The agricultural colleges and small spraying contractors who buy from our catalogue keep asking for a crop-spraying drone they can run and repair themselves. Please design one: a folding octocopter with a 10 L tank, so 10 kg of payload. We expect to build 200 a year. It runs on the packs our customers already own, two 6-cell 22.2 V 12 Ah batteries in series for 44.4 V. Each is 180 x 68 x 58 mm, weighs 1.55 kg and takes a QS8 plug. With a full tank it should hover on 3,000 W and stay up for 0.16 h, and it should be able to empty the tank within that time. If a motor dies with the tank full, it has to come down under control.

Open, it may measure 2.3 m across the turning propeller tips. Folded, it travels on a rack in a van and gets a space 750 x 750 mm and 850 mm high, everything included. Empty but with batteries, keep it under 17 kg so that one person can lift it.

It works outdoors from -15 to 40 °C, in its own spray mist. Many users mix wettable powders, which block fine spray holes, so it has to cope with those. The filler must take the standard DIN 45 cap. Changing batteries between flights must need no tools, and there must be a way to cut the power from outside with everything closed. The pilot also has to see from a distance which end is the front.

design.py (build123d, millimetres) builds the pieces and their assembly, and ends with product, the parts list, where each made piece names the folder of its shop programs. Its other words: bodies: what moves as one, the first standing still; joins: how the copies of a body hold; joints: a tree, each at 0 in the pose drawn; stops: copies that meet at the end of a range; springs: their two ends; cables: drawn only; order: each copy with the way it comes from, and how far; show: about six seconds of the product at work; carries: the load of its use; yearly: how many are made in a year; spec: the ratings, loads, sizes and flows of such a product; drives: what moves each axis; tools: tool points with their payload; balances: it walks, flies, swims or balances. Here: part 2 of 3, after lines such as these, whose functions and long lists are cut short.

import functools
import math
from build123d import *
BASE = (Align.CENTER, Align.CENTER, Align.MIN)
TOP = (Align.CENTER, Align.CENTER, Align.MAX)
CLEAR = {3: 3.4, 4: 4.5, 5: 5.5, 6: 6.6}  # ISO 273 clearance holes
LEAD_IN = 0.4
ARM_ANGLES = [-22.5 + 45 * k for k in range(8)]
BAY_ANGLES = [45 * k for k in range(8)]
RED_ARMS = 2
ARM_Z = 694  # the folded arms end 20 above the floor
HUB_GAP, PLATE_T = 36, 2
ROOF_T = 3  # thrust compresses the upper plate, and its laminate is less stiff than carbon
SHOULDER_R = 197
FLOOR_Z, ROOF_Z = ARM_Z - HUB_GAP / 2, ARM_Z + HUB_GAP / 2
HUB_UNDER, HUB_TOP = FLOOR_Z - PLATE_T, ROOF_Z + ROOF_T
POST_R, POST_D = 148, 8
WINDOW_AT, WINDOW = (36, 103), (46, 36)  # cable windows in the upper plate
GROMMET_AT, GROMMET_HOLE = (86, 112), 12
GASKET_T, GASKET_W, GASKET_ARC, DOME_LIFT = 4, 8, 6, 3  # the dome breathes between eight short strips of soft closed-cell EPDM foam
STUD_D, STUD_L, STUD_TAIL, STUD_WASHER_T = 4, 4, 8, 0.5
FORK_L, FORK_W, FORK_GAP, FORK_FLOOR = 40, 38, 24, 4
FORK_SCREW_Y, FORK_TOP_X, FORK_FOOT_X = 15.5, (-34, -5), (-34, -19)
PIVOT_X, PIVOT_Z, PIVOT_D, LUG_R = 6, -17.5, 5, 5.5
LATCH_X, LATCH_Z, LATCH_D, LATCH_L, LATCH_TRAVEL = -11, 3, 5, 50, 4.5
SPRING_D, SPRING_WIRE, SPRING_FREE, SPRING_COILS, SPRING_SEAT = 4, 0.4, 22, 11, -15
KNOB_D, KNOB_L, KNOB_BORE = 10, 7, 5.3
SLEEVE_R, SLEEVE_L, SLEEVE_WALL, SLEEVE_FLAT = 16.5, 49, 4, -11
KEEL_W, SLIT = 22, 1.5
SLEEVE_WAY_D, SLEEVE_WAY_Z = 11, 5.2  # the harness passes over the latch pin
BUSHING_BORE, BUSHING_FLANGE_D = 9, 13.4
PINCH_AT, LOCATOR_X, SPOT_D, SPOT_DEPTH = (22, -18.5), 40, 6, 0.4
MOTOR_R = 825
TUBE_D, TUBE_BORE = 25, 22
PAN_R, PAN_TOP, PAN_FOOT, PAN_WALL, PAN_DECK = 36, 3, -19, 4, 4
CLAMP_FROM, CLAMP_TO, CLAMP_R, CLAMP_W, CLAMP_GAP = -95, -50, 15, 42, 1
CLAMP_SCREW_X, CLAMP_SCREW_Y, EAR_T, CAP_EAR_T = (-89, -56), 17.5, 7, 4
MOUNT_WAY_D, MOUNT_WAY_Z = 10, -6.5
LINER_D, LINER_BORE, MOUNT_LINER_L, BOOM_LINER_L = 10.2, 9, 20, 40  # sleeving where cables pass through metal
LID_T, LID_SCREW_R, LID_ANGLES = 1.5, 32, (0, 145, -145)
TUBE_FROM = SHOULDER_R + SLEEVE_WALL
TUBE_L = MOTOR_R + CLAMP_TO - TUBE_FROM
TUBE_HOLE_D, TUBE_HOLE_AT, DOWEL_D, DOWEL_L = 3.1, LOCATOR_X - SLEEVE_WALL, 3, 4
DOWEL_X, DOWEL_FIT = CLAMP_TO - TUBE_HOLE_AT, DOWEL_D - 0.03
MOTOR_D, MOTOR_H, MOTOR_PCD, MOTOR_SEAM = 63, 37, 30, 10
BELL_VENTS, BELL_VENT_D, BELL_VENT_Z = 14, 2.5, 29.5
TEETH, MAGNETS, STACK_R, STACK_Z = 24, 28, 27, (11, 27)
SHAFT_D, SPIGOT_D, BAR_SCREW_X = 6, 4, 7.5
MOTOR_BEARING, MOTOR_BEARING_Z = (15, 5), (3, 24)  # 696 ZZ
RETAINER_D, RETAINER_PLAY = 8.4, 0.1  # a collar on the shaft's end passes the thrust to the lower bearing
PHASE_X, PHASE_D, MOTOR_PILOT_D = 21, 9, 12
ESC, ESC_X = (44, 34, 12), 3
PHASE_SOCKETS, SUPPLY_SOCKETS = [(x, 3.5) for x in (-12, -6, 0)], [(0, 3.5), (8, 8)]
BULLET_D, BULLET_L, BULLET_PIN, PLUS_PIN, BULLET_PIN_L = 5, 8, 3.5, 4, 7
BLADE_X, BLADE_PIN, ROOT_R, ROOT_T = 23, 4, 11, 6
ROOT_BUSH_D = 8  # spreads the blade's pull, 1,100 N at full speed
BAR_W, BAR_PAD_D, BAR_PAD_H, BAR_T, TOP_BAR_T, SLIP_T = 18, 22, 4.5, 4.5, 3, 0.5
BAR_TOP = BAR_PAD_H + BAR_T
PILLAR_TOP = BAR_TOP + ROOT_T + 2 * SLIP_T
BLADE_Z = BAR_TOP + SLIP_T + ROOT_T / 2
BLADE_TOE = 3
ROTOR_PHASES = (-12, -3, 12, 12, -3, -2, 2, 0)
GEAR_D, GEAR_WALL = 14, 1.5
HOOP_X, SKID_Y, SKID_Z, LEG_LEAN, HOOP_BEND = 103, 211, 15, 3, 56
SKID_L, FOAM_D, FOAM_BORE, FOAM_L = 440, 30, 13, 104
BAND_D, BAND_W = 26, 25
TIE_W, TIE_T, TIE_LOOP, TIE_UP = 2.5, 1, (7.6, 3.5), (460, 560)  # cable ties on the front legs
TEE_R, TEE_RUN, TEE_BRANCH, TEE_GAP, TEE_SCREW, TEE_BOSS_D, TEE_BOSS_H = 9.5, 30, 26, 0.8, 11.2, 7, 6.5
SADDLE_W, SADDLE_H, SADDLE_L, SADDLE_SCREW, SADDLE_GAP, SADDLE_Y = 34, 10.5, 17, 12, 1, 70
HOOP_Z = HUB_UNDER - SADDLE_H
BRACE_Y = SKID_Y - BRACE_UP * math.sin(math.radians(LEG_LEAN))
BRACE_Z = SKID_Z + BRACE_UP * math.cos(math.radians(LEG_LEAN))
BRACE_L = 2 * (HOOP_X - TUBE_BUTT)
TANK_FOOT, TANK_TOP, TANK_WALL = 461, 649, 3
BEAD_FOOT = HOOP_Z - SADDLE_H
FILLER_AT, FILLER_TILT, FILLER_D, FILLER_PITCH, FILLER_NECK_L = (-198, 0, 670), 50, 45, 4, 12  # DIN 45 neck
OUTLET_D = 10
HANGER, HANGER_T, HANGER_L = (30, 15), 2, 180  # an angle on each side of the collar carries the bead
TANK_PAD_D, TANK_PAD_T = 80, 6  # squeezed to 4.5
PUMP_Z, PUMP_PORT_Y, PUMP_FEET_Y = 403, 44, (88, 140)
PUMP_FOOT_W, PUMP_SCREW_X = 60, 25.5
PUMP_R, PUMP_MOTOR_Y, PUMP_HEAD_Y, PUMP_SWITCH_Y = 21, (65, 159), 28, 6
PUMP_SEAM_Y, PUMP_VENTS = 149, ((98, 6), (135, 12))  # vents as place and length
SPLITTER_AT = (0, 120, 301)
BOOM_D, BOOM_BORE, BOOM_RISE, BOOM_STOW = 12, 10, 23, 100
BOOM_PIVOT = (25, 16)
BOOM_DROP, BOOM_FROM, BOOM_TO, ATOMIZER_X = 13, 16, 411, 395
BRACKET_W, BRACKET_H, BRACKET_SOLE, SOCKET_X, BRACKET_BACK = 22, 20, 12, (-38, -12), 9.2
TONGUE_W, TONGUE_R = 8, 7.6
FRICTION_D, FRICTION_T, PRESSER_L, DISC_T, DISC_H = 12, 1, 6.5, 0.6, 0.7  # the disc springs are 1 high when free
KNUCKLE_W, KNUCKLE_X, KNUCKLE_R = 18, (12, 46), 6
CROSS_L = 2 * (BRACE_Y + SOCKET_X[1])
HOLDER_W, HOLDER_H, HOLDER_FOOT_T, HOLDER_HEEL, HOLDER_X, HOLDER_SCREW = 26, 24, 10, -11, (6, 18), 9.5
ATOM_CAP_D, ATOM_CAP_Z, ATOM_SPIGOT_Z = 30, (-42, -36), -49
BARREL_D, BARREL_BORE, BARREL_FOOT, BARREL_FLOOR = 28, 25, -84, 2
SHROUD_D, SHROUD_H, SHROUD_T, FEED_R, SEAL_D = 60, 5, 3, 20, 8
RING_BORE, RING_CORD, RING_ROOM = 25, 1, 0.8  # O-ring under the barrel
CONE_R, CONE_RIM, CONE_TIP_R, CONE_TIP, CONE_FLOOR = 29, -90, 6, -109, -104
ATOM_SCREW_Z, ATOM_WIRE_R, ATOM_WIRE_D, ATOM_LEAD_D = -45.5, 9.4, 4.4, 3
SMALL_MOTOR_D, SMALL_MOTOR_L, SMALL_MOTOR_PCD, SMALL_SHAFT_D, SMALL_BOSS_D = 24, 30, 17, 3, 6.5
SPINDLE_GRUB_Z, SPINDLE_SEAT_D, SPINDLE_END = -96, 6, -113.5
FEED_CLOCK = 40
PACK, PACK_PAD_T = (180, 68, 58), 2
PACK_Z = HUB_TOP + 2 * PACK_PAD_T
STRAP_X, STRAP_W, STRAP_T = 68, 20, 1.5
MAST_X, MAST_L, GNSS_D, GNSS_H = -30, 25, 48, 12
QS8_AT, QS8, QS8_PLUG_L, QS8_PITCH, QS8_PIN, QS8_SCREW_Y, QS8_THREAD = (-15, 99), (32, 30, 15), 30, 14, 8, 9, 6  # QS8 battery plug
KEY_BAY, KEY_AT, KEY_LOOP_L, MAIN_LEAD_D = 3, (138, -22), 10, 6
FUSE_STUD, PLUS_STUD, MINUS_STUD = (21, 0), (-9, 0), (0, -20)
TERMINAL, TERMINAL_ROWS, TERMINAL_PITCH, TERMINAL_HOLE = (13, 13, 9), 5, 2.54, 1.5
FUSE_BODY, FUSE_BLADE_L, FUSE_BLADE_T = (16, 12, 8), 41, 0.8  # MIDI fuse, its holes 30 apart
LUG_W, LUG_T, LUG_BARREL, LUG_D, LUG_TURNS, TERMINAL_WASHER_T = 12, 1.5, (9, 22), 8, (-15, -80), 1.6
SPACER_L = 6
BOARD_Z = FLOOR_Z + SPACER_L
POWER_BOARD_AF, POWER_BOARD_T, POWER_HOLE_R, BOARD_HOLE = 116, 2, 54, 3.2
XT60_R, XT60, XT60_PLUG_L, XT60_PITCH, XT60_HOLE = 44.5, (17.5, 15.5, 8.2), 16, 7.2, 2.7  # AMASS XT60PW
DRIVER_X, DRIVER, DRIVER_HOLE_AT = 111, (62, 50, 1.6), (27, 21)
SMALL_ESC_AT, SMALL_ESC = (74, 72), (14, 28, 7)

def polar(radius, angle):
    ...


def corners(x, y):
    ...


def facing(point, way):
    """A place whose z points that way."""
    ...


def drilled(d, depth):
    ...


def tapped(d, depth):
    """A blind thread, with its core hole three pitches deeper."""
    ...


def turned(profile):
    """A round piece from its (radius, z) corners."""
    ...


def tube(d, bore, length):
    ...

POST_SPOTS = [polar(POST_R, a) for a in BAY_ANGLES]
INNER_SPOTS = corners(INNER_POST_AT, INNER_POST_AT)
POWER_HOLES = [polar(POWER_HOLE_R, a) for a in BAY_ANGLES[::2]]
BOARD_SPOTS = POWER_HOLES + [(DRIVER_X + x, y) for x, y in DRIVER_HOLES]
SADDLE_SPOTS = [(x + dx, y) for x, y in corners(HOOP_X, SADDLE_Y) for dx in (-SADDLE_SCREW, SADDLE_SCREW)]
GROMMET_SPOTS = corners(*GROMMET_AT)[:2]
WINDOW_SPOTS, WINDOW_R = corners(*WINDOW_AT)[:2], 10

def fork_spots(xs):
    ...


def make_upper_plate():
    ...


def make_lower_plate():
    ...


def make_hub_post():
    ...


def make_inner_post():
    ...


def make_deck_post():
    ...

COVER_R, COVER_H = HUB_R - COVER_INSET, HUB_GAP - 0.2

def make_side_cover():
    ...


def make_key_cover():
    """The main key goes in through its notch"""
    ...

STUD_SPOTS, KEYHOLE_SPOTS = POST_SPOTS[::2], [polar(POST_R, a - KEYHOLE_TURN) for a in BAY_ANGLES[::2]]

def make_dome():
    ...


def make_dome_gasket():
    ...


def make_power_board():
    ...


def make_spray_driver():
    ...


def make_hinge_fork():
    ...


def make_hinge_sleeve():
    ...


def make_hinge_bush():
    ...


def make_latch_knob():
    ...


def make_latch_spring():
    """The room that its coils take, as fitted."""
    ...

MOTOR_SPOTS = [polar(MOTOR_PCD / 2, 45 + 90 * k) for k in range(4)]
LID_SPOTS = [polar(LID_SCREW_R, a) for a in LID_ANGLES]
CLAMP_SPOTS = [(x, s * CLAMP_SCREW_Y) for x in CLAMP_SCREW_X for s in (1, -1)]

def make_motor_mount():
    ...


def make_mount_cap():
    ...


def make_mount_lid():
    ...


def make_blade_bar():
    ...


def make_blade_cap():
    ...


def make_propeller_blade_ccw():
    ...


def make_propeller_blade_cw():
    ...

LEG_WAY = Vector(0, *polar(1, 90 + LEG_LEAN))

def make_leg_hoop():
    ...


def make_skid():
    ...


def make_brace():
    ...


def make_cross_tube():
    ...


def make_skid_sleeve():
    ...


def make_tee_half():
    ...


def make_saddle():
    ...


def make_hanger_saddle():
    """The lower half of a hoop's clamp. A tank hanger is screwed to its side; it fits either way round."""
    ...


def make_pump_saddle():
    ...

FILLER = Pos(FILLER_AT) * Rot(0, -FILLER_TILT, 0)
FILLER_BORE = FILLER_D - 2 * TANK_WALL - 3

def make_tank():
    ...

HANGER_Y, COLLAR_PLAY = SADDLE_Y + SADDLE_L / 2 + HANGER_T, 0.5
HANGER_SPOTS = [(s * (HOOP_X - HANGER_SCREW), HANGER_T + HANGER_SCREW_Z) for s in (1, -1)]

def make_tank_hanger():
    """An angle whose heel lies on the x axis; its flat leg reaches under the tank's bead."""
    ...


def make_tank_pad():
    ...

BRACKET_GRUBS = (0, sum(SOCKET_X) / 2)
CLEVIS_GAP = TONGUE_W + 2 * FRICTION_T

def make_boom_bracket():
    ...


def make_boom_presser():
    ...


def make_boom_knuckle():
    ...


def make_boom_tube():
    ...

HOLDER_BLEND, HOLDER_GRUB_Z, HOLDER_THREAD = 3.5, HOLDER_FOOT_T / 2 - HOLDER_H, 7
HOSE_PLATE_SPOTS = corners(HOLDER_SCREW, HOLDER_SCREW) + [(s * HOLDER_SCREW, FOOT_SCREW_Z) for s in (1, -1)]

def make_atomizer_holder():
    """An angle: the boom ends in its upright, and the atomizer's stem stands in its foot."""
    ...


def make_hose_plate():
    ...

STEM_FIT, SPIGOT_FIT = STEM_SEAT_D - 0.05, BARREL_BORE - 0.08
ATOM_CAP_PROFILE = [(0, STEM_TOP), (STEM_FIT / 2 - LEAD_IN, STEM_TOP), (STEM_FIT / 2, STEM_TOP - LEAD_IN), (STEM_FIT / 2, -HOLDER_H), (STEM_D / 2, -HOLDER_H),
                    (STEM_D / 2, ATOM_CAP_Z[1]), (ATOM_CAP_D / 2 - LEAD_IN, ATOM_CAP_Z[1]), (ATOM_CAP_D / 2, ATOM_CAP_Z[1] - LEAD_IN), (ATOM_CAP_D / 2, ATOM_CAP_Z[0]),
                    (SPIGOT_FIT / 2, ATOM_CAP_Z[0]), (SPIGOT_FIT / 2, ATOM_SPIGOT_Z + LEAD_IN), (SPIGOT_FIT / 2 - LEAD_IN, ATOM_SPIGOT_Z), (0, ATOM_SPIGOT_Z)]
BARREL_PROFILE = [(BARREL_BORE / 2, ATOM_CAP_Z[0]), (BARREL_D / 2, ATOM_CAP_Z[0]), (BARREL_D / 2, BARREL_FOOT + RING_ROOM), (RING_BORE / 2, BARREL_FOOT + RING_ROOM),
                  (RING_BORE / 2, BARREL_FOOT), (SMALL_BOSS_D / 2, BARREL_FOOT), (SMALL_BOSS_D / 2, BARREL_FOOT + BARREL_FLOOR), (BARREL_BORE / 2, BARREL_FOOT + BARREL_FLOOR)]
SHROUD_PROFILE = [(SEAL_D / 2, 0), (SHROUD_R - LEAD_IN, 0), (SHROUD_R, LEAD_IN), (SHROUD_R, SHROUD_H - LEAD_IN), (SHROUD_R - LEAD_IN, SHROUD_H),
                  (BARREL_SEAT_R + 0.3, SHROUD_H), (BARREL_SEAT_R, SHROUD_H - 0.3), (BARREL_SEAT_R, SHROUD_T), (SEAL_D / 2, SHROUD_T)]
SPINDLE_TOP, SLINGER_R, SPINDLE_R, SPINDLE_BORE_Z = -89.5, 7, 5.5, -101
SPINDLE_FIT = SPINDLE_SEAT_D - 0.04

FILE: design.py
SPINDLE_PROFILE = [(SMALL_SHAFT_D / 2, SPINDLE_TOP), (SLINGER_R, SPINDLE_TOP), (SLINGER_R, SPINDLE_TOP - 1.5), (SPINDLE_R, SPINDLE_TOP - 3), (SPINDLE_R, CONE_FLOOR),
                   (SPINDLE_FIT / 2, CONE_FLOOR), (SPINDLE_FIT / 2, CONE_FLOOR - 3 + LEAD_IN), (SPINDLE_FIT / 2 - LEAD_IN, CONE_FLOOR - 3), (2, CONE_FLOOR - 3),
                   (2, SPINDLE_END + 0.5), (1.5, SPINDLE_END),
                   (0, SPINDLE_END), (0, SPINDLE_BORE_Z), (SMALL_SHAFT_D / 2, SPINDLE_BORE_Z)]
CONE_PROFILE = [(CONE_R - 1.2, CONE_RIM), (CONE_R, CONE_RIM), (CONE_R, CONE_RIM - 1.5), (CONE_TIP_R, CONE_TIP), (SPINDLE_SEAT_D / 2, CONE_TIP),
                (SPINDLE_SEAT_D / 2, CONE_FLOOR), (9.5, CONE_FLOOR)]
SMALL_MOTOR_SPOTS = [(0, s * SMALL_MOTOR_PCD / 2) for s in (1, -1)]
ATOM_THREAD, BARREL_SCREW_HOLE = 5, 3.2


def make_atomizer_cap():
    """Its rim sheds rain past the joint, through which the barrel breathes."""
    with BuildPart() as cap:
        add(turned(ATOM_CAP_PROFILE))
        with Locations((ATOM_WIRE_R, 0, ATOM_CAP_Z[1])):
            drilled(ATOM_WIRE_D, ATOM_CAP_Z[1] - ATOM_SPIGOT_Z)
        with Locations([facing((0, s * SPIGOT_FIT / 2, ATOM_SCREW_Z), (0, s, 0)) for s in (1, -1)]):
            tapped(3, ATOM_THREAD + 1)
    return cap.part


def make_atomizer_barrel():
    with BuildPart() as barrel:
        add(turned(BARREL_PROFILE))
        with Locations([(x, y, BARREL_FOOT + BARREL_FLOOR) for x, y in SMALL_MOTOR_SPOTS]):
            drilled(CLEAR[3], BARREL_FLOOR)
        with Locations(facing((0, BARREL_D / 2, ATOM_SCREW_Z), (0, 1, 0))):
            drilled(BARREL_SCREW_HOLE, BARREL_D)
    return barrel.part


def make_atomizer_shroud():
    with BuildPart() as shroud:
        add(turned(SHROUD_PROFILE))
        with Locations([(x, y, SHROUD_T) for x, y in SMALL_MOTOR_SPOTS]):
            drilled(CLEAR[3], SHROUD_T)
        with Locations((FEED_R, 0, SHROUD_H)):
            drilled(5, SHROUD_H)
    return shroud.part


def make_atomizer_spindle():
    with BuildPart() as spindle:
        add(turned(SPINDLE_PROFILE))
        with Locations(facing((SPINDLE_R, 0, SPINDLE_GRUB_Z), (1, 0, 0))):
            drilled(3, 2 * SPINDLE_R)
    return spindle.part


def make_atomizer_cone():
    return turned(CONE_PROFILE)


# ---------------------------------------------------------------- Standard parts

def hex_socket(top, across, depth):
    with Locations((0, 0, top)):
        for angle in (0, 60, 120):
            Box(across, across / math.sqrt(3), depth, rotation=(0, 0, angle), align=TOP, mode=Mode.SUBTRACT)


def shank(d, length):
    return [(0, -length), (0.38 * d, -length), (d / 2, 0.12 * d - length), (d / 2, 0)]


def screw(profile, key, depth):
    with BuildPart() as part:
        add(turned(profile))
        hex_socket(profile[-1][1], key, depth)
    return part.part


def cap_screw(d, length):
    head, key = {3: (5.5, 2.5), 4: (7, 3)}[d]
    return screw(shank(d, length) + [(head / 2, 0), (head / 2, 0.9 * d), (head / 2 - 0.1 * d, d), (0, d)], key, 0.55 * d)


def button_screw(d, length):
    head, key = {3: (5.7, 2), 4: (7.6, 2.5), 6: (10.5, 4)}[d]
    return screw(shank(d, length) + [(head / 2, 0), (head / 2, 0.08 * d), (0.7 * d, 0.37 * d), (0.42 * d, 0.55 * d), (0, 0.55 * d)], key, 0.35 * d)


def set_screw(d, length):
    return screw(shank(d, length) + [(0, 0)], d / 2, 0.39 * length)


def shoulder_screw(d, length, thread, tail):
    r = d / 2 - 0.02
    return screw([(x, z - length) for x, z in shank(thread, tail)] + [(r, -length), (r, 0), (d / 2 + 1.5, 0), (d / 2 + 1.5, 0.6 * d), (0, 0.6 * d)], d / 2 + 0.5, 0.4 * d)


def tapping_screw(length):
    with BuildPart() as part:
        add(turned([(0, -length), (0.3, -length), (1.45, 2.3 - length), (1.45, 0), (2.75, 0), (2.75, 1.4), (1.8, 2.4), (0, 2.4)]))
        with Locations((0, 0, 2.4)):
            for angle in (0, 90):
                Box(2.8, 0.6, 1.2, rotation=(0, 0, angle), align=TOP, mode=Mode.SUBTRACT)
    return part.part


def lock_nut(d):
    flats, hexagon, height = {3: (5.5, 2.4, 4), 4: (7, 3.2, 5)}[d]
    with BuildPart() as nut:
        with BuildSketch():
            RegularPolygon(flats / 2, 6, major_radius=False)
        extrude(amount=hexagon)
        with Locations((0, 0, hexagon)):
            Cone(0.47 * flats, 0.4 * flats, height - hexagon, align=BASE)
        Hole(d / 2, height)
    return nut.part


def make_dome_nut():
    with BuildPart() as nut:
        with BuildSketch():
            RegularPolygon(3.5, 6, major_radius=False)
        extrude(amount=3.2)
        Cylinder(3.3, 4.7, align=BASE)
        with Locations((0, 0, 4.7)):
            Sphere(3.3, arc_size1=0, align=BASE)
        Cylinder(2, 4.8, align=BASE, mode=Mode.SUBTRACT)
    return nut.part


def dowel_pin(d, length):
    r, bevel = d / 2, d / 10
    return turned([(0, 0), (r - bevel, 0), (r, bevel), (r, length - bevel), (r - bevel, length), (0, length)])


def make_blade_bush():
    return turned([(r, s * ROOT_T / 2) for r, s in ((BLADE_PIN / 2 + 0.02, 1), (ROOT_BUSH_D / 2, 1), (ROOT_BUSH_D / 2, -1), (BLADE_PIN / 2 + 0.02, -1))])


def make_cable_bushing():
    """The harness slides over its rounded mouths as the arm folds."""
    r, bore = SLEEVE_WAY_D / 2, BUSHING_BORE / 2
    with BuildPart() as bushing:
        add(turned([(bore, 1), (BUSHING_FLANGE_D / 2, 1), (BUSHING_FLANGE_D / 2, 0), (r, 0), (r, -SLEEVE_WALL - 1), (bore, -SLEEVE_WALL - 1)]))
        fillet(bushing.edges().filter_by(GeomType.CIRCLE).sort_by(SortBy.RADIUS)[:2], 0.8)
    return bushing.part


def make_grommet():
    r, t = GROMMET_HOLE / 2, PLATE_T
    return turned([(r - 1.5, -1.5), (r + 0.7, -1.5), (r + 0.7, 0), (r, 0), (r, t), (r + 2, t), (r + 2, t + 1.5), (r - 1.5, t + 1.5)])


def make_window_grommet():
    with BuildPart() as edging:
        for z, height, spread in ((-1, 1, 0.7), (0, ROOF_T, 0), (ROOF_T, 1, 2.5)):
            with BuildSketch(Plane.XY.offset(z)):
                RectangleRounded(WINDOW[0] + 2 * spread, WINDOW[1] + 2 * spread, WINDOW_R + spread)
                RectangleRounded(WINDOW[0] - 3, WINDOW[1] - 3, WINDOW_R - 1.5, mode=Mode.SUBTRACT)
            extrude(amount=height)
    return edging.part


def make_cable_tie():
    """It goes round a leg and the leads on its -x side."""
    reach, loop = TIE_LOOP
    angle = 90 + math.degrees(math.asin((GEAR_D / 2 - loop) / reach))
    with BuildPart() as tie:
        with BuildSketch():
            for spare, mode in ((TIE_T, Mode.ADD), (0, Mode.SUBTRACT)):
                (x, y), (u, v) = polar(GEAR_D / 2 + spare, angle), polar(loop + spare, angle)
                with BuildLine():
                    ThreePointArc((x, -y), (GEAR_D / 2 + spare, 0), (x, y))
                    Line((x, y), (u - reach, v))
                    ThreePointArc((u - reach, v), (-reach - loop - spare, 0), (u - reach, -v))
                    Line((u - reach, -v), (x, -y))
                make_face(mode=mode)
        extrude(amount=TIE_W)
    return tie.part


def make_disc_spring():
    bore, r = 2.1, FRICTION_D / 2
    return turned([(bore, DISC_H - DISC_T), (r, 0), (r, DISC_T), (bore, DISC_H)])


def make_board_standoff():
    with BuildPart() as standoff:
        with BuildSketch():
            RegularPolygon(5.5 / 2, 6, major_radius=False)
            Circle(3 / 2, mode=Mode.SUBTRACT)
        extrude(amount=SPACER_L)
    return standoff.part


def make_lead_seal():
    r, bore, depth = ATOM_WIRE_D / 2, ATOM_LEAD_D / 2, ATOM_CAP_Z[1] - ATOM_SPIGOT_Z
    return turned([(bore, -depth), (r, -depth), (r, 0), (r + 0.6, 0), (r + 0.6, 1), (bore, 1)])


# ---------------------------------------------------------------- Bought units

MOTOR_THREAD, BELL_THREAD = 6, 7


def make_arm_tube():
    with BuildPart() as arm:
        add(tube(TUBE_D, TUBE_BORE, TUBE_L))
        with Locations(facing((TUBE_D / 2, 0, TUBE_HOLE_AT), (1, 0, 0)), facing((-TUBE_D / 2, 0, TUBE_L - TUBE_HOLE_AT), (-1, 0, 0))):
            drilled(TUBE_HOLE_D, TUBE_D / 2)
    return arm.part


def make_motor_stator():
    r, (low, high), seat = MOTOR_D / 2, STACK_Z, MOTOR_BEARING[0] / 2
    (first, second), width = MOTOR_BEARING_Z, MOTOR_BEARING[1]
    with BuildPart() as stator:
        add(turned([(4.5, -2), (MOTOR_PILOT_D / 2 - 0.05, -2), (MOTOR_PILOT_D / 2 - 0.05, 0), (r, 0), (r, MOTOR_SEAM), (r - 1.5, MOTOR_SEAM), (r - 1.5, 3), (19, 3), (19, 7), (10, 7), (10, low), (17, low),
                    (17, high), (10, high), (10, second + width), (seat, second + width), (seat, second), (seat - 1, second), (seat - 1, first + width), (seat, first + width), (seat, first), (4.5, first)]))
        with BuildSketch(Plane.XY.offset(low)):
            with PolarLocations(16, TEETH):
                Polygon((0, -1.1), (9.6, -1.1), (9.6, -2.6), (STACK_R - 16, -2.6), (STACK_R - 16, 2.6), (9.6, 2.6), (9.6, 1.1), (0, 1.1), align=None)
        extrude(amount=high - low)
        with Locations([facing((x, y, 0), (0, 0, -1)) for x, y in MOTOR_SPOTS]):
            drilled(4, MOTOR_THREAD)
        with Locations((PHASE_X, 0, 7)):
            drilled(PHASE_D - 1, 7)
    return stator.part


def make_motor_winding():
    low, high = STACK_Z
    with BuildPart() as winding:
        with BuildSketch(Plane.XY.offset(low - 2.5)):
            with PolarLocations(17.2, TEETH):
                Polygon((0, -2), (8.2, -2.9), (8.2, 2.9), (0, 2), align=None)
        extrude(amount=high - low + 5)
        with BuildSketch(Plane.XY.offset(low)):
            with PolarLocations(21, TEETH):
                Rectangle(10, 2.2)
        extrude(amount=high - low, mode=Mode.SUBTRACT)
        with BuildSketch(Plane.XY.offset(low - 3.2)):
            Circle(19.5)
            Circle(17.5, mode=Mode.SUBTRACT)
        extrude(amount=1.5)
    return winding.part


def make_motor_rotor():
    r, (low, high), shaft = MOTOR_D / 2, STACK_Z, SHAFT_D / 2 - 0.02
    with BuildPart() as rotor:
        add(turned([(0, 0), (shaft, 0), (shaft, 29.1), (4.4, 29.1), (4.4, 29.6), (11, 29.6), (14, 34), (r - 2, 31.5), (r - 2, MOTOR_SEAM + 0.5), (r, MOTOR_SEAM + 0.5), (r, 32.5),
                    (r - 1.5, 34), (13, MOTOR_H), (SPIGOT_D / 2 - 0.02, MOTOR_H), (SPIGOT_D / 2 - 0.02, MOTOR_H + 3.6), (1.6, MOTOR_H + 4), (0, MOTOR_H + 4)]))
        Cylinder(RETAINER_D / 2, MOTOR_BEARING_Z[0] - RETAINER_PLAY, align=BASE)
        with BuildSketch(Plane.XY.offset(low)):
            with PolarLocations(STACK_R + 1.7, MAGNETS):
                Rectangle(2.2, 5)
        extrude(amount=high - low)
        with Locations([(s * BAR_SCREW_X, 0, MOTOR_H) for s in (1, -1)]):
            drilled(3, BELL_THREAD)
        with PolarLocations(r, BELL_VENTS), Locations(facing((0, 0, BELL_VENT_Z), (1, 0, 0))):
            drilled(BELL_VENT_D, 3)
    return rotor.part


def case(size, radius=3, ports=()):
    """A module in its case, with a socket in each side named by its way."""
    with BuildPart() as part:
        with BuildSketch():
            RectangleRounded(size[0], size[1], radius)
        extrude(amount=size[2])
        chamfer(part.faces().sort_by(Axis.Z)[-1].edges(), 1)
        with Locations([(x * size[0] / 2, y * size[1] / 2, size[2] / 2) for x, y in ports] or [(0, 0, -size[2])]):
            Box(8, 8, 5, mode=Mode.SUBTRACT)
    return part.part


ESC_SOCKETS = [facing((x, s * ESC[1] / 2, z), (0, s, 0)) for s, spots in ((1, PHASE_SOCKETS), (-1, SUPPLY_SOCKETS)) for x, z in spots]


def make_speed_controller():
    with BuildPart() as controller:
        add(case(ESC, 6, [(-1, 0)]))
        with Locations(ESC_SOCKETS[:-1]):
            drilled(BULLET_PIN, BULLET_PIN_L + 1)
        with Locations(ESC_SOCKETS[-1]):
            drilled(PLUS_PIN, BULLET_PIN_L + 1)
    return controller.part


def bullet(pin):
    """Its lead leaves at the side. One after another, these plugs pass every cable way of the arm."""
    return turned([(0, -BULLET_PIN_L), (pin / 2 - 0.5, -BULLET_PIN_L), (pin / 2, 0.5 - BULLET_PIN_L), (pin / 2, 0), (BULLET_D / 2, 0), (BULLET_D / 2, BULLET_L), (0, BULLET_L)])


def make_battery_pack():
    with BuildPart() as pack:
        Box(*PACK, align=BASE)
        fillet(pack.edges(), 5)
    return pack.part


def make_battery_strap():
    height = PACK_Z + PACK[2] - ROOF_Z
    with BuildPart() as strap:
        with BuildSketch(Plane.YZ):
            with Locations((0, height / 2)):
                RectangleRounded(2 * (PACK[1] + STRAP_T), height + 2 * STRAP_T, STRAP_T + 1)
                RectangleRounded(2 * PACK[1], height, 1, mode=Mode.SUBTRACT)
        extrude(amount=STRAP_W / 2, both=True)
    return strap.part


def make_satellite_receiver():
    with BuildPart() as puck:
        Cylinder(GNSS_D / 2, GNSS_H, align=BASE)
        fillet(puck.edges().group_by(Axis.Z)[-1], 6)
        add(turned([(0, -5), (1.5, -5), (1.5, 0), (0, 0)]))
    return puck.part


def plug_half(size, length, pitch, d, male):
    """A socket lies behind x = 0, with a negative length, and a plug before it; the bevelled side is the key."""
    with BuildPart() as half:
        with BuildSketch(Plane.YZ) as section:
            Rectangle(size[1], size[2], align=(Align.CENTER, Align.MIN))
            chamfer(section.vertices().group_by(Axis.X)[0], 0.25 * size[2])
        extrude(amount=length)
        with Locations([facing((0, s * pitch / 2, size[2] / 2), (length if male else -length, 0, 0)) for s in (1, -1)]):
            Cylinder(d / 2, 7, align=TOP, mode=Mode.ADD if male else Mode.SUBTRACT)
    return half.part


def make_main_key():
    """A plug whose poles are bridged by a loop of cable, which is also its handle."""
    bend, z = QS8_PLUG_L + KEY_LOOP_L, QS8[2] / 2
    with BuildPart() as key:
        add(plug_half(QS8, QS8_PLUG_L, QS8_PITCH, QS8_PIN, True))
        with BuildSketch(Plane.YZ.offset(QS8_PLUG_L)):
            with Locations([(s * QS8_PITCH / 2, z) for s in (1, -1)]):
                Circle(MAIN_LEAD_D / 2)
        extrude(amount=KEY_LOOP_L)
        with BuildSketch(Plane.YZ.offset(bend)):
            with Locations((-QS8_PITCH / 2, z)):
                Circle(MAIN_LEAD_D / 2)
        revolve(axis=Axis((bend, 0, 0), (0, 0, 1)), revolution_arc=180)
    return key.part


def make_power_terminal():
    with BuildPart() as terminal:
        Box(*TERMINAL, align=BASE)
        Hole(6 / 2, TERMINAL[2])
    return terminal.part


def make_main_fuse():
    with BuildPart() as fuse:
        Box(FUSE_BLADE_L, FUSE_BODY[1], FUSE_BLADE_T, align=BASE)
        Box(*FUSE_BODY)
        with GridLocations(FUSE_STUD[0] - PLUS_STUD[0], 0, 2, 1):
            Hole(CLEAR[6] / 2, FUSE_BLADE_T)
    return fuse.part


def make_cable_lug():
    start, end = LUG_BARREL
    with BuildPart() as lug:
        with BuildSketch():
            Circle(LUG_W / 2)
            Rectangle(start + 1, LUG_D - 2, align=(Align.MIN, Align.CENTER))
            Circle(CLEAR[6] / 2, mode=Mode.SUBTRACT)
        extrude(amount=LUG_T)
        with Locations(facing((end, 0, LUG_D / 2 + 0.2), (1, 0, 0))):
            Cylinder(LUG_D / 2, end - start, align=TOP)
            drilled(MAIN_LEAD_D, end - start - 3)
    return lug.part


def qs8_socket(male):
    """The half that can be live by itself is the female one, with sunk contacts."""
    with BuildPart() as socket:
        add(plug_half(QS8, -QS8[0], QS8_PITCH, QS8_PIN, male))
        with Locations([facing((-QS8[0] / 2, s * QS8_SCREW_Y, 0), (0, 0, -1)) for s in (1, -1)]):
            drilled(3, QS8_THREAD)
    return socket.part


def make_filler_neck():
    r, pilot, foot = FILLER_D / 2, FILLER_BORE / 2, -FILLER_NECK_L
    return turned([(pilot - 2, 0), (r, 0), (r, foot), (pilot, foot), (pilot, foot - TANK_WALL), (pilot - 2, foot - TANK_WALL)])


def make_filler_cap():
    r = FILLER_D / 2
    with BuildPart() as cap:
        add(turned([(0.75, 0), (r, 0), (r, -9), (r + 3, -9), (r + 3, 2), (r + 2, 3), (0.75, 3)]))
        with PolarLocations(r + 3, 12):
            with Locations((0, 0, -9)):
                Cylinder(1, 10, align=BASE)
    return cap.part


OUTLET_DROP, OUTLET_REACH = 14, 30


def make_tank_outlet():
    with BuildPart() as elbow:
        add(turned([(0, -OUTLET_DROP - 6), (7, -OUTLET_DROP - 6), (7, -3), (12, -3), (12, 0), (OUTLET_D / 2, 0), (OUTLET_D / 2, TANK_WALL), (0, TANK_WALL)]))
        with Locations(facing((0, 0, -OUTLET_DROP), (1, 0, 0))):
            Cylinder(4.5, OUTLET_REACH, align=TOP)
            drilled(6, OUTLET_REACH)
        with Locations((0, 0, TANK_WALL)):
            drilled(7, TANK_WALL + OUTLET_DROP + 3.5)
    return elbow.part


PUMP_FOOT = BRACE_Z + SADDLE_H - PUMP_Z
PUMP_FOOT_T, PORT_X, PORT_END = 2, 34, 82
PUMP_SPOTS = [(s * PUMP_SCREW_X, y) for y in PUMP_FEET_Y for s in (1, -1)]


def along_y(profile):
    with BuildPart() as part:
        with BuildSketch():
            Polygon(profile, align=None)
        revolve(axis=Axis.Y)
    return part.part


def make_pump_motor():
    start, end = PUMP_MOTOR_Y
    with BuildPart() as motor:
        with Locations([(0, y, PUMP_FOOT) for y in PUMP_FEET_Y]):
            Box(PUMP_FOOT_W, SADDLE_L, PUMP_FOOT_T, align=BASE)
            Box(12, SADDLE_L, 18, align=BASE)
        add(along_y([(0, start), (PUMP_R, start), (PUMP_R, end - 3), (PUMP_R - 3, end), (0, end)]))
        add(along_y([(0, start), (3.05, start), (3.05, start + 6), (PUMP_R - 2.5, start + 6), (PUMP_R - 2.5, end - 8), (3.05, end - 8), (3.05, end - 2), (0, end - 2)]), mode=Mode.SUBTRACT)
        with Locations([(x, y, PUMP_FOOT + PUMP_FOOT_T) for x, y in PUMP_SPOTS]):
            drilled(CLEAR[4], PUMP_FOOT_T)
        with Locations(facing((0, PUMP_SEAM_Y, 0), (0, 1, 0))):
            add(tube(2 * PUMP_R + 2, 2 * PUMP_R - 1, 0.8), mode=Mode.SUBTRACT)
        for y, length in PUMP_VENTS:
            with Locations(Pos(0, y) * Rot(0, 15, 0) * Pos(0, 0, PUMP_R)):
                Box(9, length, 8, mode=Mode.SUBTRACT)
    return motor.part


def make_pump_rotor():
    start, end = PUMP_MOTOR_Y
    with BuildPart() as rotor:
        add(along_y([(0, start - 10), (3, start - 10), (3, start + 6.1), (6, start + 6.1), (6, start + 16), (PUMP_R - 3.5, start + 16), (PUMP_R - 3.5, end - 26), (7, end - 26), (7, end - 8.1), (3, end - 8.1), (3, end - 3), (0, end - 3)]))
        with Locations(facing((1.5, start - 6, 0), (0, 1, 0))):
            Cylinder(9, 8)
    return rotor.part


def make_pump_head():
    start = PUMP_MOTOR_Y[0]
    with BuildPart() as head:
        with BuildSketch(Plane.XZ.offset(-start)):
            RectangleRounded(52, 52, 14)
        extrude(amount=start - PUMP_HEAD_Y)
        with Locations(facing((0, PUMP_PORT_Y, 0), (1, 0, 0))):
            Cylinder(10, 2 * PORT_X)
            Cylinder(3, 2 * PORT_X, mode=Mode.SUBTRACT)
        with Locations(facing((0, start, 0), (0, 1, 0))):
            drilled(26, 12)
    return head.part


def make_pump_switch():
    with BuildPart() as switch:
        with BuildSketch(Plane.XZ.offset(-PUMP_HEAD_Y)):
            RectangleRounded(40, 34, 8)
        extrude(amount=PUMP_HEAD_Y - PUMP_SWITCH_Y, taper=5)
    return switch.part


def make_pump_outlet():
    return turned([(3, PORT_X), (14, PORT_X), (14, 58), (8, 58), (8, 62), (11, 62), (11, PORT_END - 6), (6, PORT_END), (3, PORT_END)])


def make_pump_strainer():
    return turned([(3, PORT_X), (11, PORT_X), (11, 52), (4.5, 62), (4.5, PORT_END - 6), (3, PORT_END - 6)])


SPLITTER_L, SPLITTER_PITCH, SPLITTER_STOP = 36, 12, 4


def make_hose_splitter():
    with BuildPart() as splitter:
        with BuildSketch(Plane.YZ):
            SlotCenterToCenter(SPLITTER_PITCH, 13)
        extrude(amount=-SPLITTER_L / 2)
        with Locations(facing((0, 0, 0), (1, 0, 0))):
            Cylinder(6.5, SPLITTER_L / 2, align=BASE)
            Cylinder(3, SPLITTER_L / 2, align=BASE, mode=Mode.SUBTRACT)
        with Locations([facing((-SPLITTER_L / 2, s * SPLITTER_PITCH / 2, 0), (-1, 0, 0)) for s in (1, -1)]):
            drilled(6, SPLITTER_L / 2 - 2)
        with Locations((-2, 0, 0)):
            Box(4, SPLITTER_PITCH, 5, mode=Mode.SUBTRACT)
    return splitter.part


VALVE_H, VALVE_Z = 14, BARREL_FOOT - SHROUD_T + SHROUD_H


def make_drip_valve():
    return turned([(1, -SHROUD_H), (2.5, -SHROUD_H), (2.5, 0), (4.8, 0), (4.8, VALVE_H), (3, VALVE_H), (3, 4), (1, 4)])


SMALL_MOTOR_Z, SMALL_THREAD, SMALL_SHAFT_L, SMALL_MAGNET_D = BARREL_FOOT + BARREL_FLOOR, 4, 18, 10


def make_atomizer_motor():
    r, top, bore = SMALL_MOTOR_D / 2, SMALL_MOTOR_L, SMALL_MAGNET_D / 2 + 0.5
    with BuildPart() as motor:
        add(turned([(1.53, -BARREL_FLOOR), (SMALL_BOSS_D / 2 - 0.05, -BARREL_FLOOR), (SMALL_BOSS_D / 2 - 0.05, 0), (r, 0), (r, top), (0, top), (0, top - 1), (1.53, top - 1), (1.53, top - 4), (bore, top - 4), (bore, 5), (1.53, 5)]))
        with Locations([facing((x, y, 0), (0, 0, -1)) for x, y in SMALL_MOTOR_SPOTS]):
            drilled(3, SMALL_THREAD)
    return motor.part


def make_atomizer_armature():
    r, top, magnet = SMALL_SHAFT_D / 2 - 0.01, SMALL_MOTOR_L, SMALL_MAGNET_D / 2
    return turned([(0, -SMALL_SHAFT_L), (r - 0.3, -SMALL_SHAFT_L), (r, 0.3 - SMALL_SHAFT_L), (r, 5.1), (magnet, 5.1), (magnet, top - 4.1), (r, top - 4.1), (r, top - 1.5), (0, top - 1.5)])


# ---------------------------------------------------------------- Places

FLIP = Rot(180, 0, 0)
ARMS = [Rot(0, 0, a) for a in ARM_ANGLES]
BAYS = [Rot(0, 0, a) for a in BAY_ANGLES]
HINGES = [arm * Pos(SHOULDER_R, 0, ARM_Z) for arm in ARMS]
MOUNTS = [arm * Pos(MOTOR_R, 0, ARM_Z) for arm in ARMS]
MOTORS = [mount * Pos(0, 0, PAN_TOP) for mount in MOUNTS]
BELLS = [motor * Rot(0, 0, 90 + phase) for motor, phase in zip(MOTORS, ROTOR_PHASES)]
PROPS = [bell * Pos(0, 0, MOTOR_H) for bell in BELLS]
FOLDED = [Pos(s * BLADE_X, 0, BLADE_Z) * Rot(0, 0, 90 + s * BLADE_TOE) for s in (1, -1)]
SIDES = [Location(), Rot(0, 0, 180)]
BRACKETS = [side * Pos(0, BRACE_Y, BRACE_Z) * Rot(0, 0, 90) for side in SIDES]
BOOMS = [bracket * Pos(BOOM_PIVOT[0], 0, BOOM_PIVOT[1]) * Rot(0, -BOOM_RISE, 0) for bracket in BRACKETS]
HOLDERS = [boom * Pos(ATOMIZER_X, 0, -BOOM_DROP) for boom in BOOMS]
BOOM_ENDS = [holder * Plane.YZ.offset(HOLDER_X[1]).location for holder in HOLDERS]
ATOMIZERS = [holder * Rot(0, 0, s * FEED_CLOCK) for holder, s in zip(HOLDERS, (1, -1))]
LEG_NORMAL = Vector(1, 0, 0).cross(LEG_WAY)
SKID_TEES = [side * Plane((x, SKID_Y, SKID_Z), (1, 0, 0), LEG_NORMAL).location for side in SIDES for x in (HOOP_X, -HOOP_X)]
BRACE_TEES = [side * Plane((s * HOOP_X, BRACE_Y, BRACE_Z), LEG_WAY * s, LEG_NORMAL).location for side in SIDES for s in (1, -1)]
TEE_HALVES = [tee * half for tee in BRACE_TEES + SKID_TEES for half in (Location(), Rot(0, 180, 0))]
PUMP_CLAMPS = [Pos(0, y, BRACE_Z) * Rot(0, 0, 90) for y in PUMP_FEET_Y]
HOOP_CLAMPS = [Pos(x, y, HOOP_Z) * Rot(0, 0, 90) for x, y in corners(HOOP_X, SADDLE_Y)]
HANGERS = [side * Pos(0, -HANGER_Y, BEAD_FOOT - HANGER_T) for side in SIDES]
ESCS = [mount * Pos(ESC_X, 0, PAN_FOOT) for mount in MOUNTS]
SPLITTER = Pos(SPLITTER_AT) * Rot(0, 90, 0)
KEY = BAYS[KEY_BAY] * Pos(*KEY_AT, FLOOR_Z)
FEED = BAYS[KEY_BAY] * Pos(0, 0, BOARD_Z + POWER_BOARD_T)
TERMINALS = [FEED * Pos(spot) for spot in (FUSE_STUD, PLUS_STUD, MINUS_STUD)]
LUGS = [TERMINALS[0] * Pos(0, 0, TERMINAL[2] + FUSE_BLADE_T) * Rot(0, 0, LUG_TURNS[0]), TERMINALS[2] * Pos(0, 0, TERMINAL[2]) * Rot(0, 0, LUG_TURNS[1])]
TERMINAL_SEATS = [terminal * Pos(0, 0, TERMINAL[2] + stack) for terminal, stack in zip(TERMINALS, (FUSE_BLADE_T + LUG_T, FUSE_BLADE_T, LUG_T))]
PACK_SOCKETS = [Pos(QS8_AT[0] - QS8[0] / 2, s * QS8_AT[1], HUB_TOP) * Rot(0, 0, 180) for s in (1, -1)]
XT60S = [arm * Pos(XT60_R + XT60[0] - 2, 0, BOARD_Z + POWER_BOARD_T) for arm in ARMS]
PUMP = Pos(0, 0, PUMP_Z)
TIES = [Plane((HOOP_X, s * (SKID_Y + LEG_WAY.Y * up), SKID_Z + LEG_WAY.Z * up), (1, 0, 0), (0, s * LEG_WAY.Y, LEG_WAY.Z)).location for s in (1, -1) for up in TIE_UP]
PIVOT_GRIP, PIVOT_TAIL = 40, 6.5  # the nut seats on the shoulder
BLADE_GRIP, BLADE_TAIL = 14, 5  # the shoulder ends 0.5 inside the bar, so that the nut sets the blade's friction
WASHER_T, PRESSER_END = 0.8, CLEVIS_GAP / 2 + PRESSER_L

if __name__ == "__main__":
    fork, sleeve, mount, mount_cap = make_hinge_fork(), make_hinge_sleeve(), make_motor_mount(), make_mount_cap()
    bush, knob, spring, latch_pin = make_hinge_bush(), make_latch_knob(), make_latch_spring(), dowel_pin(LATCH_D, LATCH_L)
    hub_post, deck_post, gasket, side_cover = make_hub_post(), make_deck_post(), make_dome_gasket(), make_side_cover()
    bushing, dowel, root_bush, hanger_saddle = make_cable_bushing(), dowel_pin(DOWEL_D, DOWEL_L), make_blade_bush(), make_hanger_saddle()
    bullet_plug, plus_plug, small_esc, terminal, lug = bullet(BULLET_PIN), bullet(PLUS_PIN), case(SMALL_ESC, 2, [(0, 1), (0, -1)]), make_power_terminal(), make_cable_lug()

    lid, bar, bar_cap = make_mount_lid(), make_blade_bar(), make_blade_cap()
    stator, winding, rotor, esc = make_motor_stator(), make_motor_winding(), make_motor_rotor(), make_speed_controller()
    hoop, skid, brace, foam, tee, clamp_half = make_leg_hoop(), make_skid(), make_brace(), make_skid_sleeve(), make_tee_half(), make_saddle()
    pump_saddle, hanger, bracket, knuckle, boom_tube = make_pump_saddle(), make_tank_hanger(), make_boom_bracket(), make_boom_knuckle(), make_boom_tube()
    holder, hose_plate, atom_cap, barrel = make_atomizer_holder(), make_hose_plate(), make_atomizer_cap(), make_atomizer_barrel()
    shroud, spindle, cone, valve = make_atomizer_shroud(), make_atomizer_spindle(), make_atomizer_cone(), make_drip_valve()
    small_motor, armature, seal = make_atomizer_motor(), make_atomizer_armature(), tube(SEAL_D, SMALL_SHAFT_D, SHROUD_T)
    arm_tube, bearing, band = make_arm_tube(), tube(MOTOR_BEARING[0], SHAFT_D, MOTOR_BEARING[1]), tube(BAND_D, GEAR_D, BAND_W)
    pack, strap, grommet = make_battery_pack(), make_battery_strap(), make_grommet()
    mount_liner, boom_liner, lead_seal = tube(LINER_D, LINER_BORE, MOUNT_LINER_L), tube(LINER_D, LINER_BORE, BOOM_LINER_L), make_lead_seal()
    presser, disc_spring, friction_washer = make_boom_presser(), make_disc_spring(), tube(FRICTION_D, 4.3, FRICTION_T)
    inner_post = make_inner_post()
    standoff, edging, tie, o_ring = make_board_standoff(), make_window_grommet(), make_cable_tie(), Torus((RING_BORE + RING_CORD) / 2, RING_CORD / 2)
    pack_socket, pack_plug = qs8_socket(True), plug_half(QS8, QS8_PLUG_L, QS8_PITCH, QS8_PIN, False)
    xt60_socket, xt60_plug = plug_half(XT60, -XT60[0], XT60_PITCH, 3.5, False), plug_half(XT60, XT60_PLUG_L, XT60_PITCH, 3.5, True)
    b3x5, b3x6, b3x8, b3x16 = button_screw(3, 5), button_screw(3, 6), button_screw(3, 8), button_screw(3, 16)
    b4x8, b4x10, b6x10 = button_screw(4, 8), button_screw(4, 10), button_screw(6, 10)
    c3x12, c3x25, c4x20, c4x22, c4x30 = cap_screw(3, 12), cap_screw(3, 25), cap_screw(4, 20), cap_screw(4, 22), cap_screw(4, 30)
    g3x4, g4x5, tapping, stud = set_screw(3, 4), set_screw(4, 5), tapping_screw(13), shoulder_screw(STUD_D, STUD_L, 3, STUD_TAIL)
    pivot, blade_bolt = shoulder_screw(PIVOT_D, PIVOT_GRIP, 4, PIVOT_TAIL), shoulder_screw(BLADE_PIN, BLADE_GRIP, 3, BLADE_TAIL)
    nut3, nut4, dome_nut, washer3, washer6 = lock_nut(3), lock_nut(4), make_dome_nut(), tube(7, 3.2, STUD_WASHER_T), tube(12, 6.4, TERMINAL_WASHER_T)
    washer4, washer5, slip = tube(9, 4.3, WASHER_T), tube(10, 5.3, (PIVOT_GRIP - FORK_W) / 2), tube(16, BLADE_PIN + 0.1, SLIP_T)
    assembly = Compound(children=[
        Pos(0, 0, HUB_UNDER) * make_lower_plate(),  # Lower plate-1
        Pos(0, 0, ROOF_Z) * make_upper_plate(),  # Upper plate-1
        *[bay * Pos(POST_R, 0, FLOOR_Z) * hub_post for bay in BAYS],  # Hub post
        *[Pos(x, y, FLOOR_Z) * inner_post for x, y in INNER_SPOTS],  # Inner post
        *[Pos(x, y, HUB_UNDER) * FLIP * b3x8 for x, y in POST_SPOTS + INNER_SPOTS],  # Post foot screw, thread lock
        *[Pos(x, y, HUB_TOP) * b3x8 for x, y in POST_SPOTS[1::2] + INNER_SPOTS],  # Post top screw, thread lock
        *[bay * Pos(0, 0, ARM_Z) * side_cover for bay in BAYS[:KEY_BAY] + BAYS[KEY_BAY + 1:]],  # Side cover
        BAYS[KEY_BAY] * Pos(0, 0, ARM_Z) * make_key_cover(),  # Key cover-1
        *[bay * facing((COVER_R, 0, ARM_Z), (1, 0, 0)) * b3x16 for bay in BAYS],  # Side cover screw, thread lock
        *[arm * Pos(0, 0, HUB_TOP) * gasket for arm in ARMS],  # Dome gasket
        *[Pos(x, y, HUB_TOP) * washer3 for x, y in STUD_SPOTS],  # Dome spacer
        Pos(0, 0, HUB_TOP + DOME_LIFT) * make_dome(),  # Dome-1
        *[Pos(x, y, HUB_TOP + STUD_WASHER_T + STUD_L) * stud for x, y in STUD_SPOTS],  # Dome screw, nylon patch
        *[Pos(x, y, HUB_UNDER) * grommet for x, y in GROMMET_SPOTS],  # Grommet
        *[Pos(x, y, ROOF_Z) * edging for x, y in WINDOW_SPOTS],  # Window grommet

        *[hinge * fork for hinge in HINGES[:RED_ARMS]],  # Red hinge fork
        *[hinge * fork for hinge in HINGES[RED_ARMS:]],  # Hinge fork
        *[Pos(x, y, HUB_TOP) * b3x8 for x, y in fork_spots(FORK_TOP_X)],  # Fork top screw, thread lock
        *[Pos(x, y, HUB_UNDER) * FLIP * b3x8 for x, y in fork_spots(FORK_FOOT_X)],  # Fork foot screw, thread lock
        *[hinge * Pos(LATCH_X, s * FORK_SCREW_Y, SPRING_SEAT) * spring for hinge in HINGES for s in (1, -1)],  # Latch spring
        *[hinge * facing((LATCH_X, -LATCH_L / 2, LATCH_Z), (0, 1, 0)) * latch_pin for hinge in HINGES],  # Latch pin
        *[hinge * facing((LATCH_X, s * (LATCH_L / 2 - KNOB_BORE), LATCH_Z), (0, s, 0)) * knob for hinge in HINGES for s in (1, -1)],  # Latch knob
        *[hinge * sleeve for hinge in HINGES[:RED_ARMS]],  # Red hinge sleeve
        *[hinge * sleeve for hinge in HINGES[RED_ARMS:]],  # Hinge sleeve
        *[hinge * facing((PIVOT_X, s * KEEL_W / 2, PIVOT_Z), (0, s, 0)) * bush for hinge in HINGES for s in (1, -1)],  # Hinge bush
        *[hinge * facing((PIVOT_X, s * FORK_W / 2, PIVOT_Z), (0, s, 0)) * washer5 for hinge in HINGES for s in (1, -1)],  # Pivot washer
        *[hinge * facing((PIVOT_X, PIVOT_GRIP / 2, PIVOT_Z), (0, 1, 0)) * pivot for hinge in HINGES],  # Hinge pivot
        *[hinge * facing((PIVOT_X, -PIVOT_GRIP / 2, PIVOT_Z), (0, -1, 0)) * nut4 for hinge in HINGES],  # Pivot nut
        *[hinge * facing((PINCH_AT[0], KEEL_W / 2, PINCH_AT[1]), (0, 1, 0)) * c4x20 for hinge in HINGES],  # Pinch screw, thread lock
        *[hinge * Pos(LOCATOR_X, 0, SLEEVE_R - SPOT_DEPTH) * b3x5 for hinge in HINGES],  # Tube locating screw, thread lock
        *[hinge * facing((0, 0, SLEEVE_WAY_Z), (-1, 0, 0)) * bushing for hinge in HINGES],  # Cable bushing

        *[arm * Plane((TUBE_FROM, 0, ARM_Z), (0, 0, 1), (1, 0, 0)).location * arm_tube for arm in ARMS],  # Arm tube
        *[place * mount for place in MOUNTS[:RED_ARMS]],  # Red motor mount
        *[place * mount for place in MOUNTS[RED_ARMS:]],  # Motor mount
        *[place * Pos(DOWEL_X, 0, -CLAMP_R) * dowel for place in MOUNTS],  # Mount dowel
        *[place * mount_cap for place in MOUNTS[:RED_ARMS]],  # Red mount cap
        *[place * mount_cap for place in MOUNTS[RED_ARMS:]],  # Mount cap
        *[place * Pos(x, y, CLAMP_GAP / 2 + CAP_EAR_T) * c3x12 for place in MOUNTS for x, y in CLAMP_SPOTS],  # Mount cap screw, thread lock
        *[place * Pos(0, 0, PAN_FOOT - LID_T) * lid for place in MOUNTS[:RED_ARMS]],  # Red mount lid
        *[place * Pos(0, 0, PAN_FOOT - LID_T) * lid for place in MOUNTS[RED_ARMS:]],  # Mount lid
        *[place * Pos(x, y, PAN_FOOT - LID_T) * FLIP * b3x6 for place in MOUNTS for x, y in LID_SPOTS],  # Lid screw, thread lock
        *[place * facing((CLAMP_TO, 0, MOUNT_WAY_Z), (1, 0, 0)) * mount_liner for place in MOUNTS],  # Mount cable liner
        *[place * esc for place in ESCS],  # Speed controller
        *[place * socket * bullet_plug for place in ESCS for socket in ESC_SOCKETS[:-1]],  # Bullet plug
        *[place * ESC_SOCKETS[-1] * plus_plug for place in ESCS],  # Plus bullet plug
        *[motor * stator for motor in MOTORS],  # Motor stator
        *[motor * winding for motor in MOTORS],  # Motor winding
        *[motor * Pos(0, 0, z) * bearing for motor in MOTORS for z in MOTOR_BEARING_Z],  # Motor bearing
        *[bell * rotor for bell in BELLS],  # Motor rotor
        *[motor * Pos(x, y, -PAN_DECK) * FLIP * b4x8 for motor in MOTORS for x, y in MOTOR_SPOTS],  # Motor screw, thread lock

        *[prop * bar for prop in PROPS],  # Blade bar
        *[prop * Pos(0, 0, PILLAR_TOP) * bar_cap for prop in PROPS],  # Blade cap
        *[prop * Pos(s * BAR_SCREW_X, 0, PILLAR_TOP + TOP_BAR_T) * c3x25 for prop in PROPS for s in (1, -1)],  # Bar screw, thread lock
        *[prop * place * make_propeller_blade_ccw() for prop in PROPS[::2] for place in FOLDED],  # Propeller blade CCW
        *[prop * place * make_propeller_blade_cw() for prop in PROPS[1::2] for place in FOLDED],  # Propeller blade CW
        *[prop * place * root_bush for prop in PROPS for place in FOLDED],  # Blade bush
        *[prop * Pos(s * BLADE_X, 0, z) * slip for prop in PROPS for s in (1, -1) for z in (BAR_TOP, PILLAR_TOP - SLIP_T)],  # Blade washer
        *[prop * Pos(s * BLADE_X, 0, PILLAR_TOP + TOP_BAR_T) * blade_bolt for prop in PROPS for s in (1, -1)],  # Blade bolt
        *[prop * Pos(s * BLADE_X, 0, BAR_PAD_H) * FLIP * nut3 for prop in PROPS for s in (1, -1)],  # Blade nut

        *[Pos(x, 0, 0) * hoop for x in (HOOP_X, -HOOP_X)],  # Leg hoop
        *[place * clamp_half for place in HOOP_CLAMPS + [clamp * FLIP for clamp in PUMP_CLAMPS]],  # Saddle
        *[clamp * FLIP * hanger_saddle for clamp in HOOP_CLAMPS],  # Hanger saddle
        *[Pos(x, y, FLOOR_Z) * washer4 for x, y in SADDLE_SPOTS],  # Hoop washer
        *[Pos(x, y, FLOOR_Z + WASHER_T) * c4x22 for x, y in SADDLE_SPOTS],  # Hoop screw, thread lock
        *[side * facing((-BRACE_L / 2, BRACE_Y, BRACE_Z), (1, 0, 0)) * brace for side in SIDES],  # Brace
        *[side * facing((-SKID_L / 2, SKID_Y, SKID_Z), (1, 0, 0)) * skid for side in SIDES],  # Skid
        facing((0, -CROSS_L / 2, BRACE_Z), (0, 1, 0)) * make_cross_tube(),  # Cross tube-1
        *[half * tee for half in TEE_HALVES],  # Tee half
        *[half * Pos(TEE_SCREW, TEE_SCREW, TEE_BOSS_H) * tapping for half in TEE_HALVES],  # Tee screw
        *[side * facing((s * (HOOP_X + TEE_RUN / 2), SKID_Y, SKID_Z), (s, 0, 0)) * foam for side in SIDES for s in (1, -1)],  # Skid sleeve
        *[side * facing((-BAND_W / 2, SKID_Y, SKID_Z), (1, 0, 0)) * band for side in SIDES],  # Skid band
        *[place * tie for place in TIES],  # Cable tie

        Location() * make_tank(),  # Tank-1
        FILLER * make_filler_neck(),  # Filler neck-1
        FILLER * make_filler_cap(),  # Filler cap-1
        Pos(0, 0, TANK_FOOT) * make_tank_outlet(),  # Tank outlet-1
        Pos(0, 0, HUB_UNDER - TANK_PAD_T) * make_tank_pad(),  # Tank pad-1
        *[place * hanger for place in HANGERS],  # Tank hanger
        *[place * facing((x, 0, z), (0, -1, 0)) * b4x10 for place in HANGERS for x, z in HANGER_SPOTS],  # Hanger screw, thread lock
        PUMP * make_pump_motor(),  # Pump motor-1
        PUMP * make_pump_rotor(),  # Pump rotor-1
        PUMP * make_pump_head(),  # Pump head-1
        PUMP * make_pump_switch(),  # Pump pressure switch-1
        PUMP * facing((0, PUMP_PORT_Y, 0), (1, 0, 0)) * make_pump_outlet(),  # Pump outlet-1
        PUMP * facing((0, PUMP_PORT_Y, 0), (-1, 0, 0)) * make_pump_strainer(),  # Pump strainer-1
        *[clamp * pump_saddle for clamp in PUMP_CLAMPS],  # Pump saddle
        *[clamp * Pos(0, s * SADDLE_SCREW, -SADDLE_H) * FLIP * c4x20 for clamp in PUMP_CLAMPS for s in (1, -1)],  # Saddle screw, thread lock
        *[PUMP * Pos(x, y, PUMP_FOOT + PUMP_FOOT_T) * b4x8 for x, y in PUMP_SPOTS],  # Pump screw, thread lock
        SPLITTER * make_hose_splitter(),  # Hose splitter-1

        *[place * bracket for place in BRACKETS],  # Boom bracket
        *[place * Pos(x, 0, -GEAR_D / 2 - 5) * FLIP * g4x5 for place in BRACKETS for x in BRACKET_GRUBS],  # Bracket set screw, thread lock
        *[boom * knuckle for boom in BOOMS],  # Boom knuckle
        *[boom * facing((0, s * TONGUE_W / 2, 0), (0, s, 0)) * friction_washer for boom in BOOMS for s in (1, -1)],  # Boom friction washer
        *[boom * facing((0, CLEVIS_GAP / 2, 0), (0, 1, 0)) * presser for boom in BOOMS],  # Boom presser
        *[boom * facing((0, PRESSER_END + n * DISC_T, 0), (0, 1, 0)) * disc_spring for boom in BOOMS for n in (0, 1)],  # Boom disc spring
        *[boom * facing((0, PRESSER_END + DISC_T + DISC_H, 0), (0, 1, 0)) * c4x30 for boom in BOOMS],  # Boom bolt
        *[boom * facing((0, -BRACKET_W / 2, 0), (0, -1, 0)) * nut4 for boom in BOOMS],  # Boom nut
        *[boom * facing((BOOM_FROM, 0, -BOOM_DROP), (1, 0, 0)) * boom_tube for boom in BOOMS],  # Boom tube
        *[boom * facing((KNUCKLE_X[0], 0, -BOOM_DROP), (1, 0, 0)) * boom_liner for boom in BOOMS],  # Boom cable liner
        *[place * holder for place in HOLDERS],  # Atomizer holder
        *[place * hose_plate for place in BOOM_ENDS],  # Hose plate
        *[place * Pos(x, y, PLATE_T) * b3x8 for place in BOOM_ENDS for x, y in HOSE_PLATE_SPOTS],  # Hose plate screw, thread lock
        *[place * grommet for place in BOOM_ENDS],  # Boom grommet
        *[place * facing((-STEM_FIT / 2 - 5, 0, HOLDER_GRUB_Z), (-1, 0, 0)) * g4x5 for place in HOLDERS],  # Holder set screw, thread lock
        *[place * atom_cap for place in ATOMIZERS],  # Atomizer cap
        *[place * Pos(ATOM_WIRE_R, 0, ATOM_CAP_Z[1]) * lead_seal for place in ATOMIZERS],  # Lead seal
        *[place * barrel for place in ATOMIZERS],  # Atomizer barrel
        *[place * facing((0, s * BARREL_D / 2, ATOM_SCREW_Z), (0, s, 0)) * b3x6 for place in ATOMIZERS for s in (1, -1)],  # Barrel screw, thread lock
        *[place * Pos(0, 0, SMALL_MOTOR_Z) * small_motor for place in ATOMIZERS],  # Atomizer motor
        *[place * Pos(0, 0, SMALL_MOTOR_Z) * armature for place in ATOMIZERS],  # Atomizer armature
        *[place * Pos(0, 0, BARREL_FOOT - SHROUD_T) * shroud for place in ATOMIZERS],  # Atomizer shroud
        *[place * Pos(0, 0, BARREL_FOOT - SHROUD_T) * seal for place in ATOMIZERS],  # Shaft seal
        *[place * Pos(0, 0, BARREL_FOOT + RING_ROOM / 2) * o_ring for place in ATOMIZERS],  # Barrel O-ring
        *[place * Pos(x, y, BARREL_FOOT - SHROUD_T) * FLIP * b3x8 for place in ATOMIZERS for x, y in SMALL_MOTOR_SPOTS],  # Shroud screw, thread lock
        *[place * Pos(FEED_R, 0, VALVE_Z) * valve for place in ATOMIZERS],  # Anti-drip valve
        *[place * spindle for place in ATOMIZERS],  # Atomizer spindle
        *[place * facing((s * (SMALL_SHAFT_D / 2 + 4), 0, SPINDLE_GRUB_Z), (s, 0, 0)) * g3x4 for place in ATOMIZERS for s in (1, -1)],  # Spindle set screw, thread lock
        *[place * cone for place in ATOMIZERS],  # Atomizer cone
        *[place * Pos(0, 0, CONE_TIP) * FLIP * dome_nut for place in ATOMIZERS],  # Cone nut, thread lock

        Pos(0, 0, BOARD_Z) * make_power_board(),  # Power board-1
        Pos(DRIVER_X, 0, BOARD_Z) * make_spray_driver(),  # Spray driver-1
        *[Pos(x, y, FLOOR_Z) * standoff for x, y in BOARD_SPOTS],  # Board standoff
        *[Pos(x, y, HUB_UNDER) * FLIP * b3x16 for x, y in BOARD_SPOTS],  # Board screw, thread lock
        *[Pos(x, y, BOARD_Z + (POWER_BOARD_T if (x, y) in POWER_HOLES else DRIVER[2])) * nut3 for x, y in BOARD_SPOTS],  # Board nut
        *[place * terminal for place in TERMINALS],  # Power terminal
        FEED * Pos((FUSE_STUD[0] + PLUS_STUD[0]) / 2, 0, TERMINAL[2]) * make_main_fuse(),  # Main fuse-1
        *[place * lug for place in LUGS],  # Cable lug
        *[place * washer6 for place in TERMINAL_SEATS],  # Terminal washer
        *[place * Pos(0, 0, TERMINAL_WASHER_T) * b6x10 for place in TERMINAL_SEATS],  # Terminal screw, nylon patch
        KEY * qs8_socket(False),  # Key socket-1
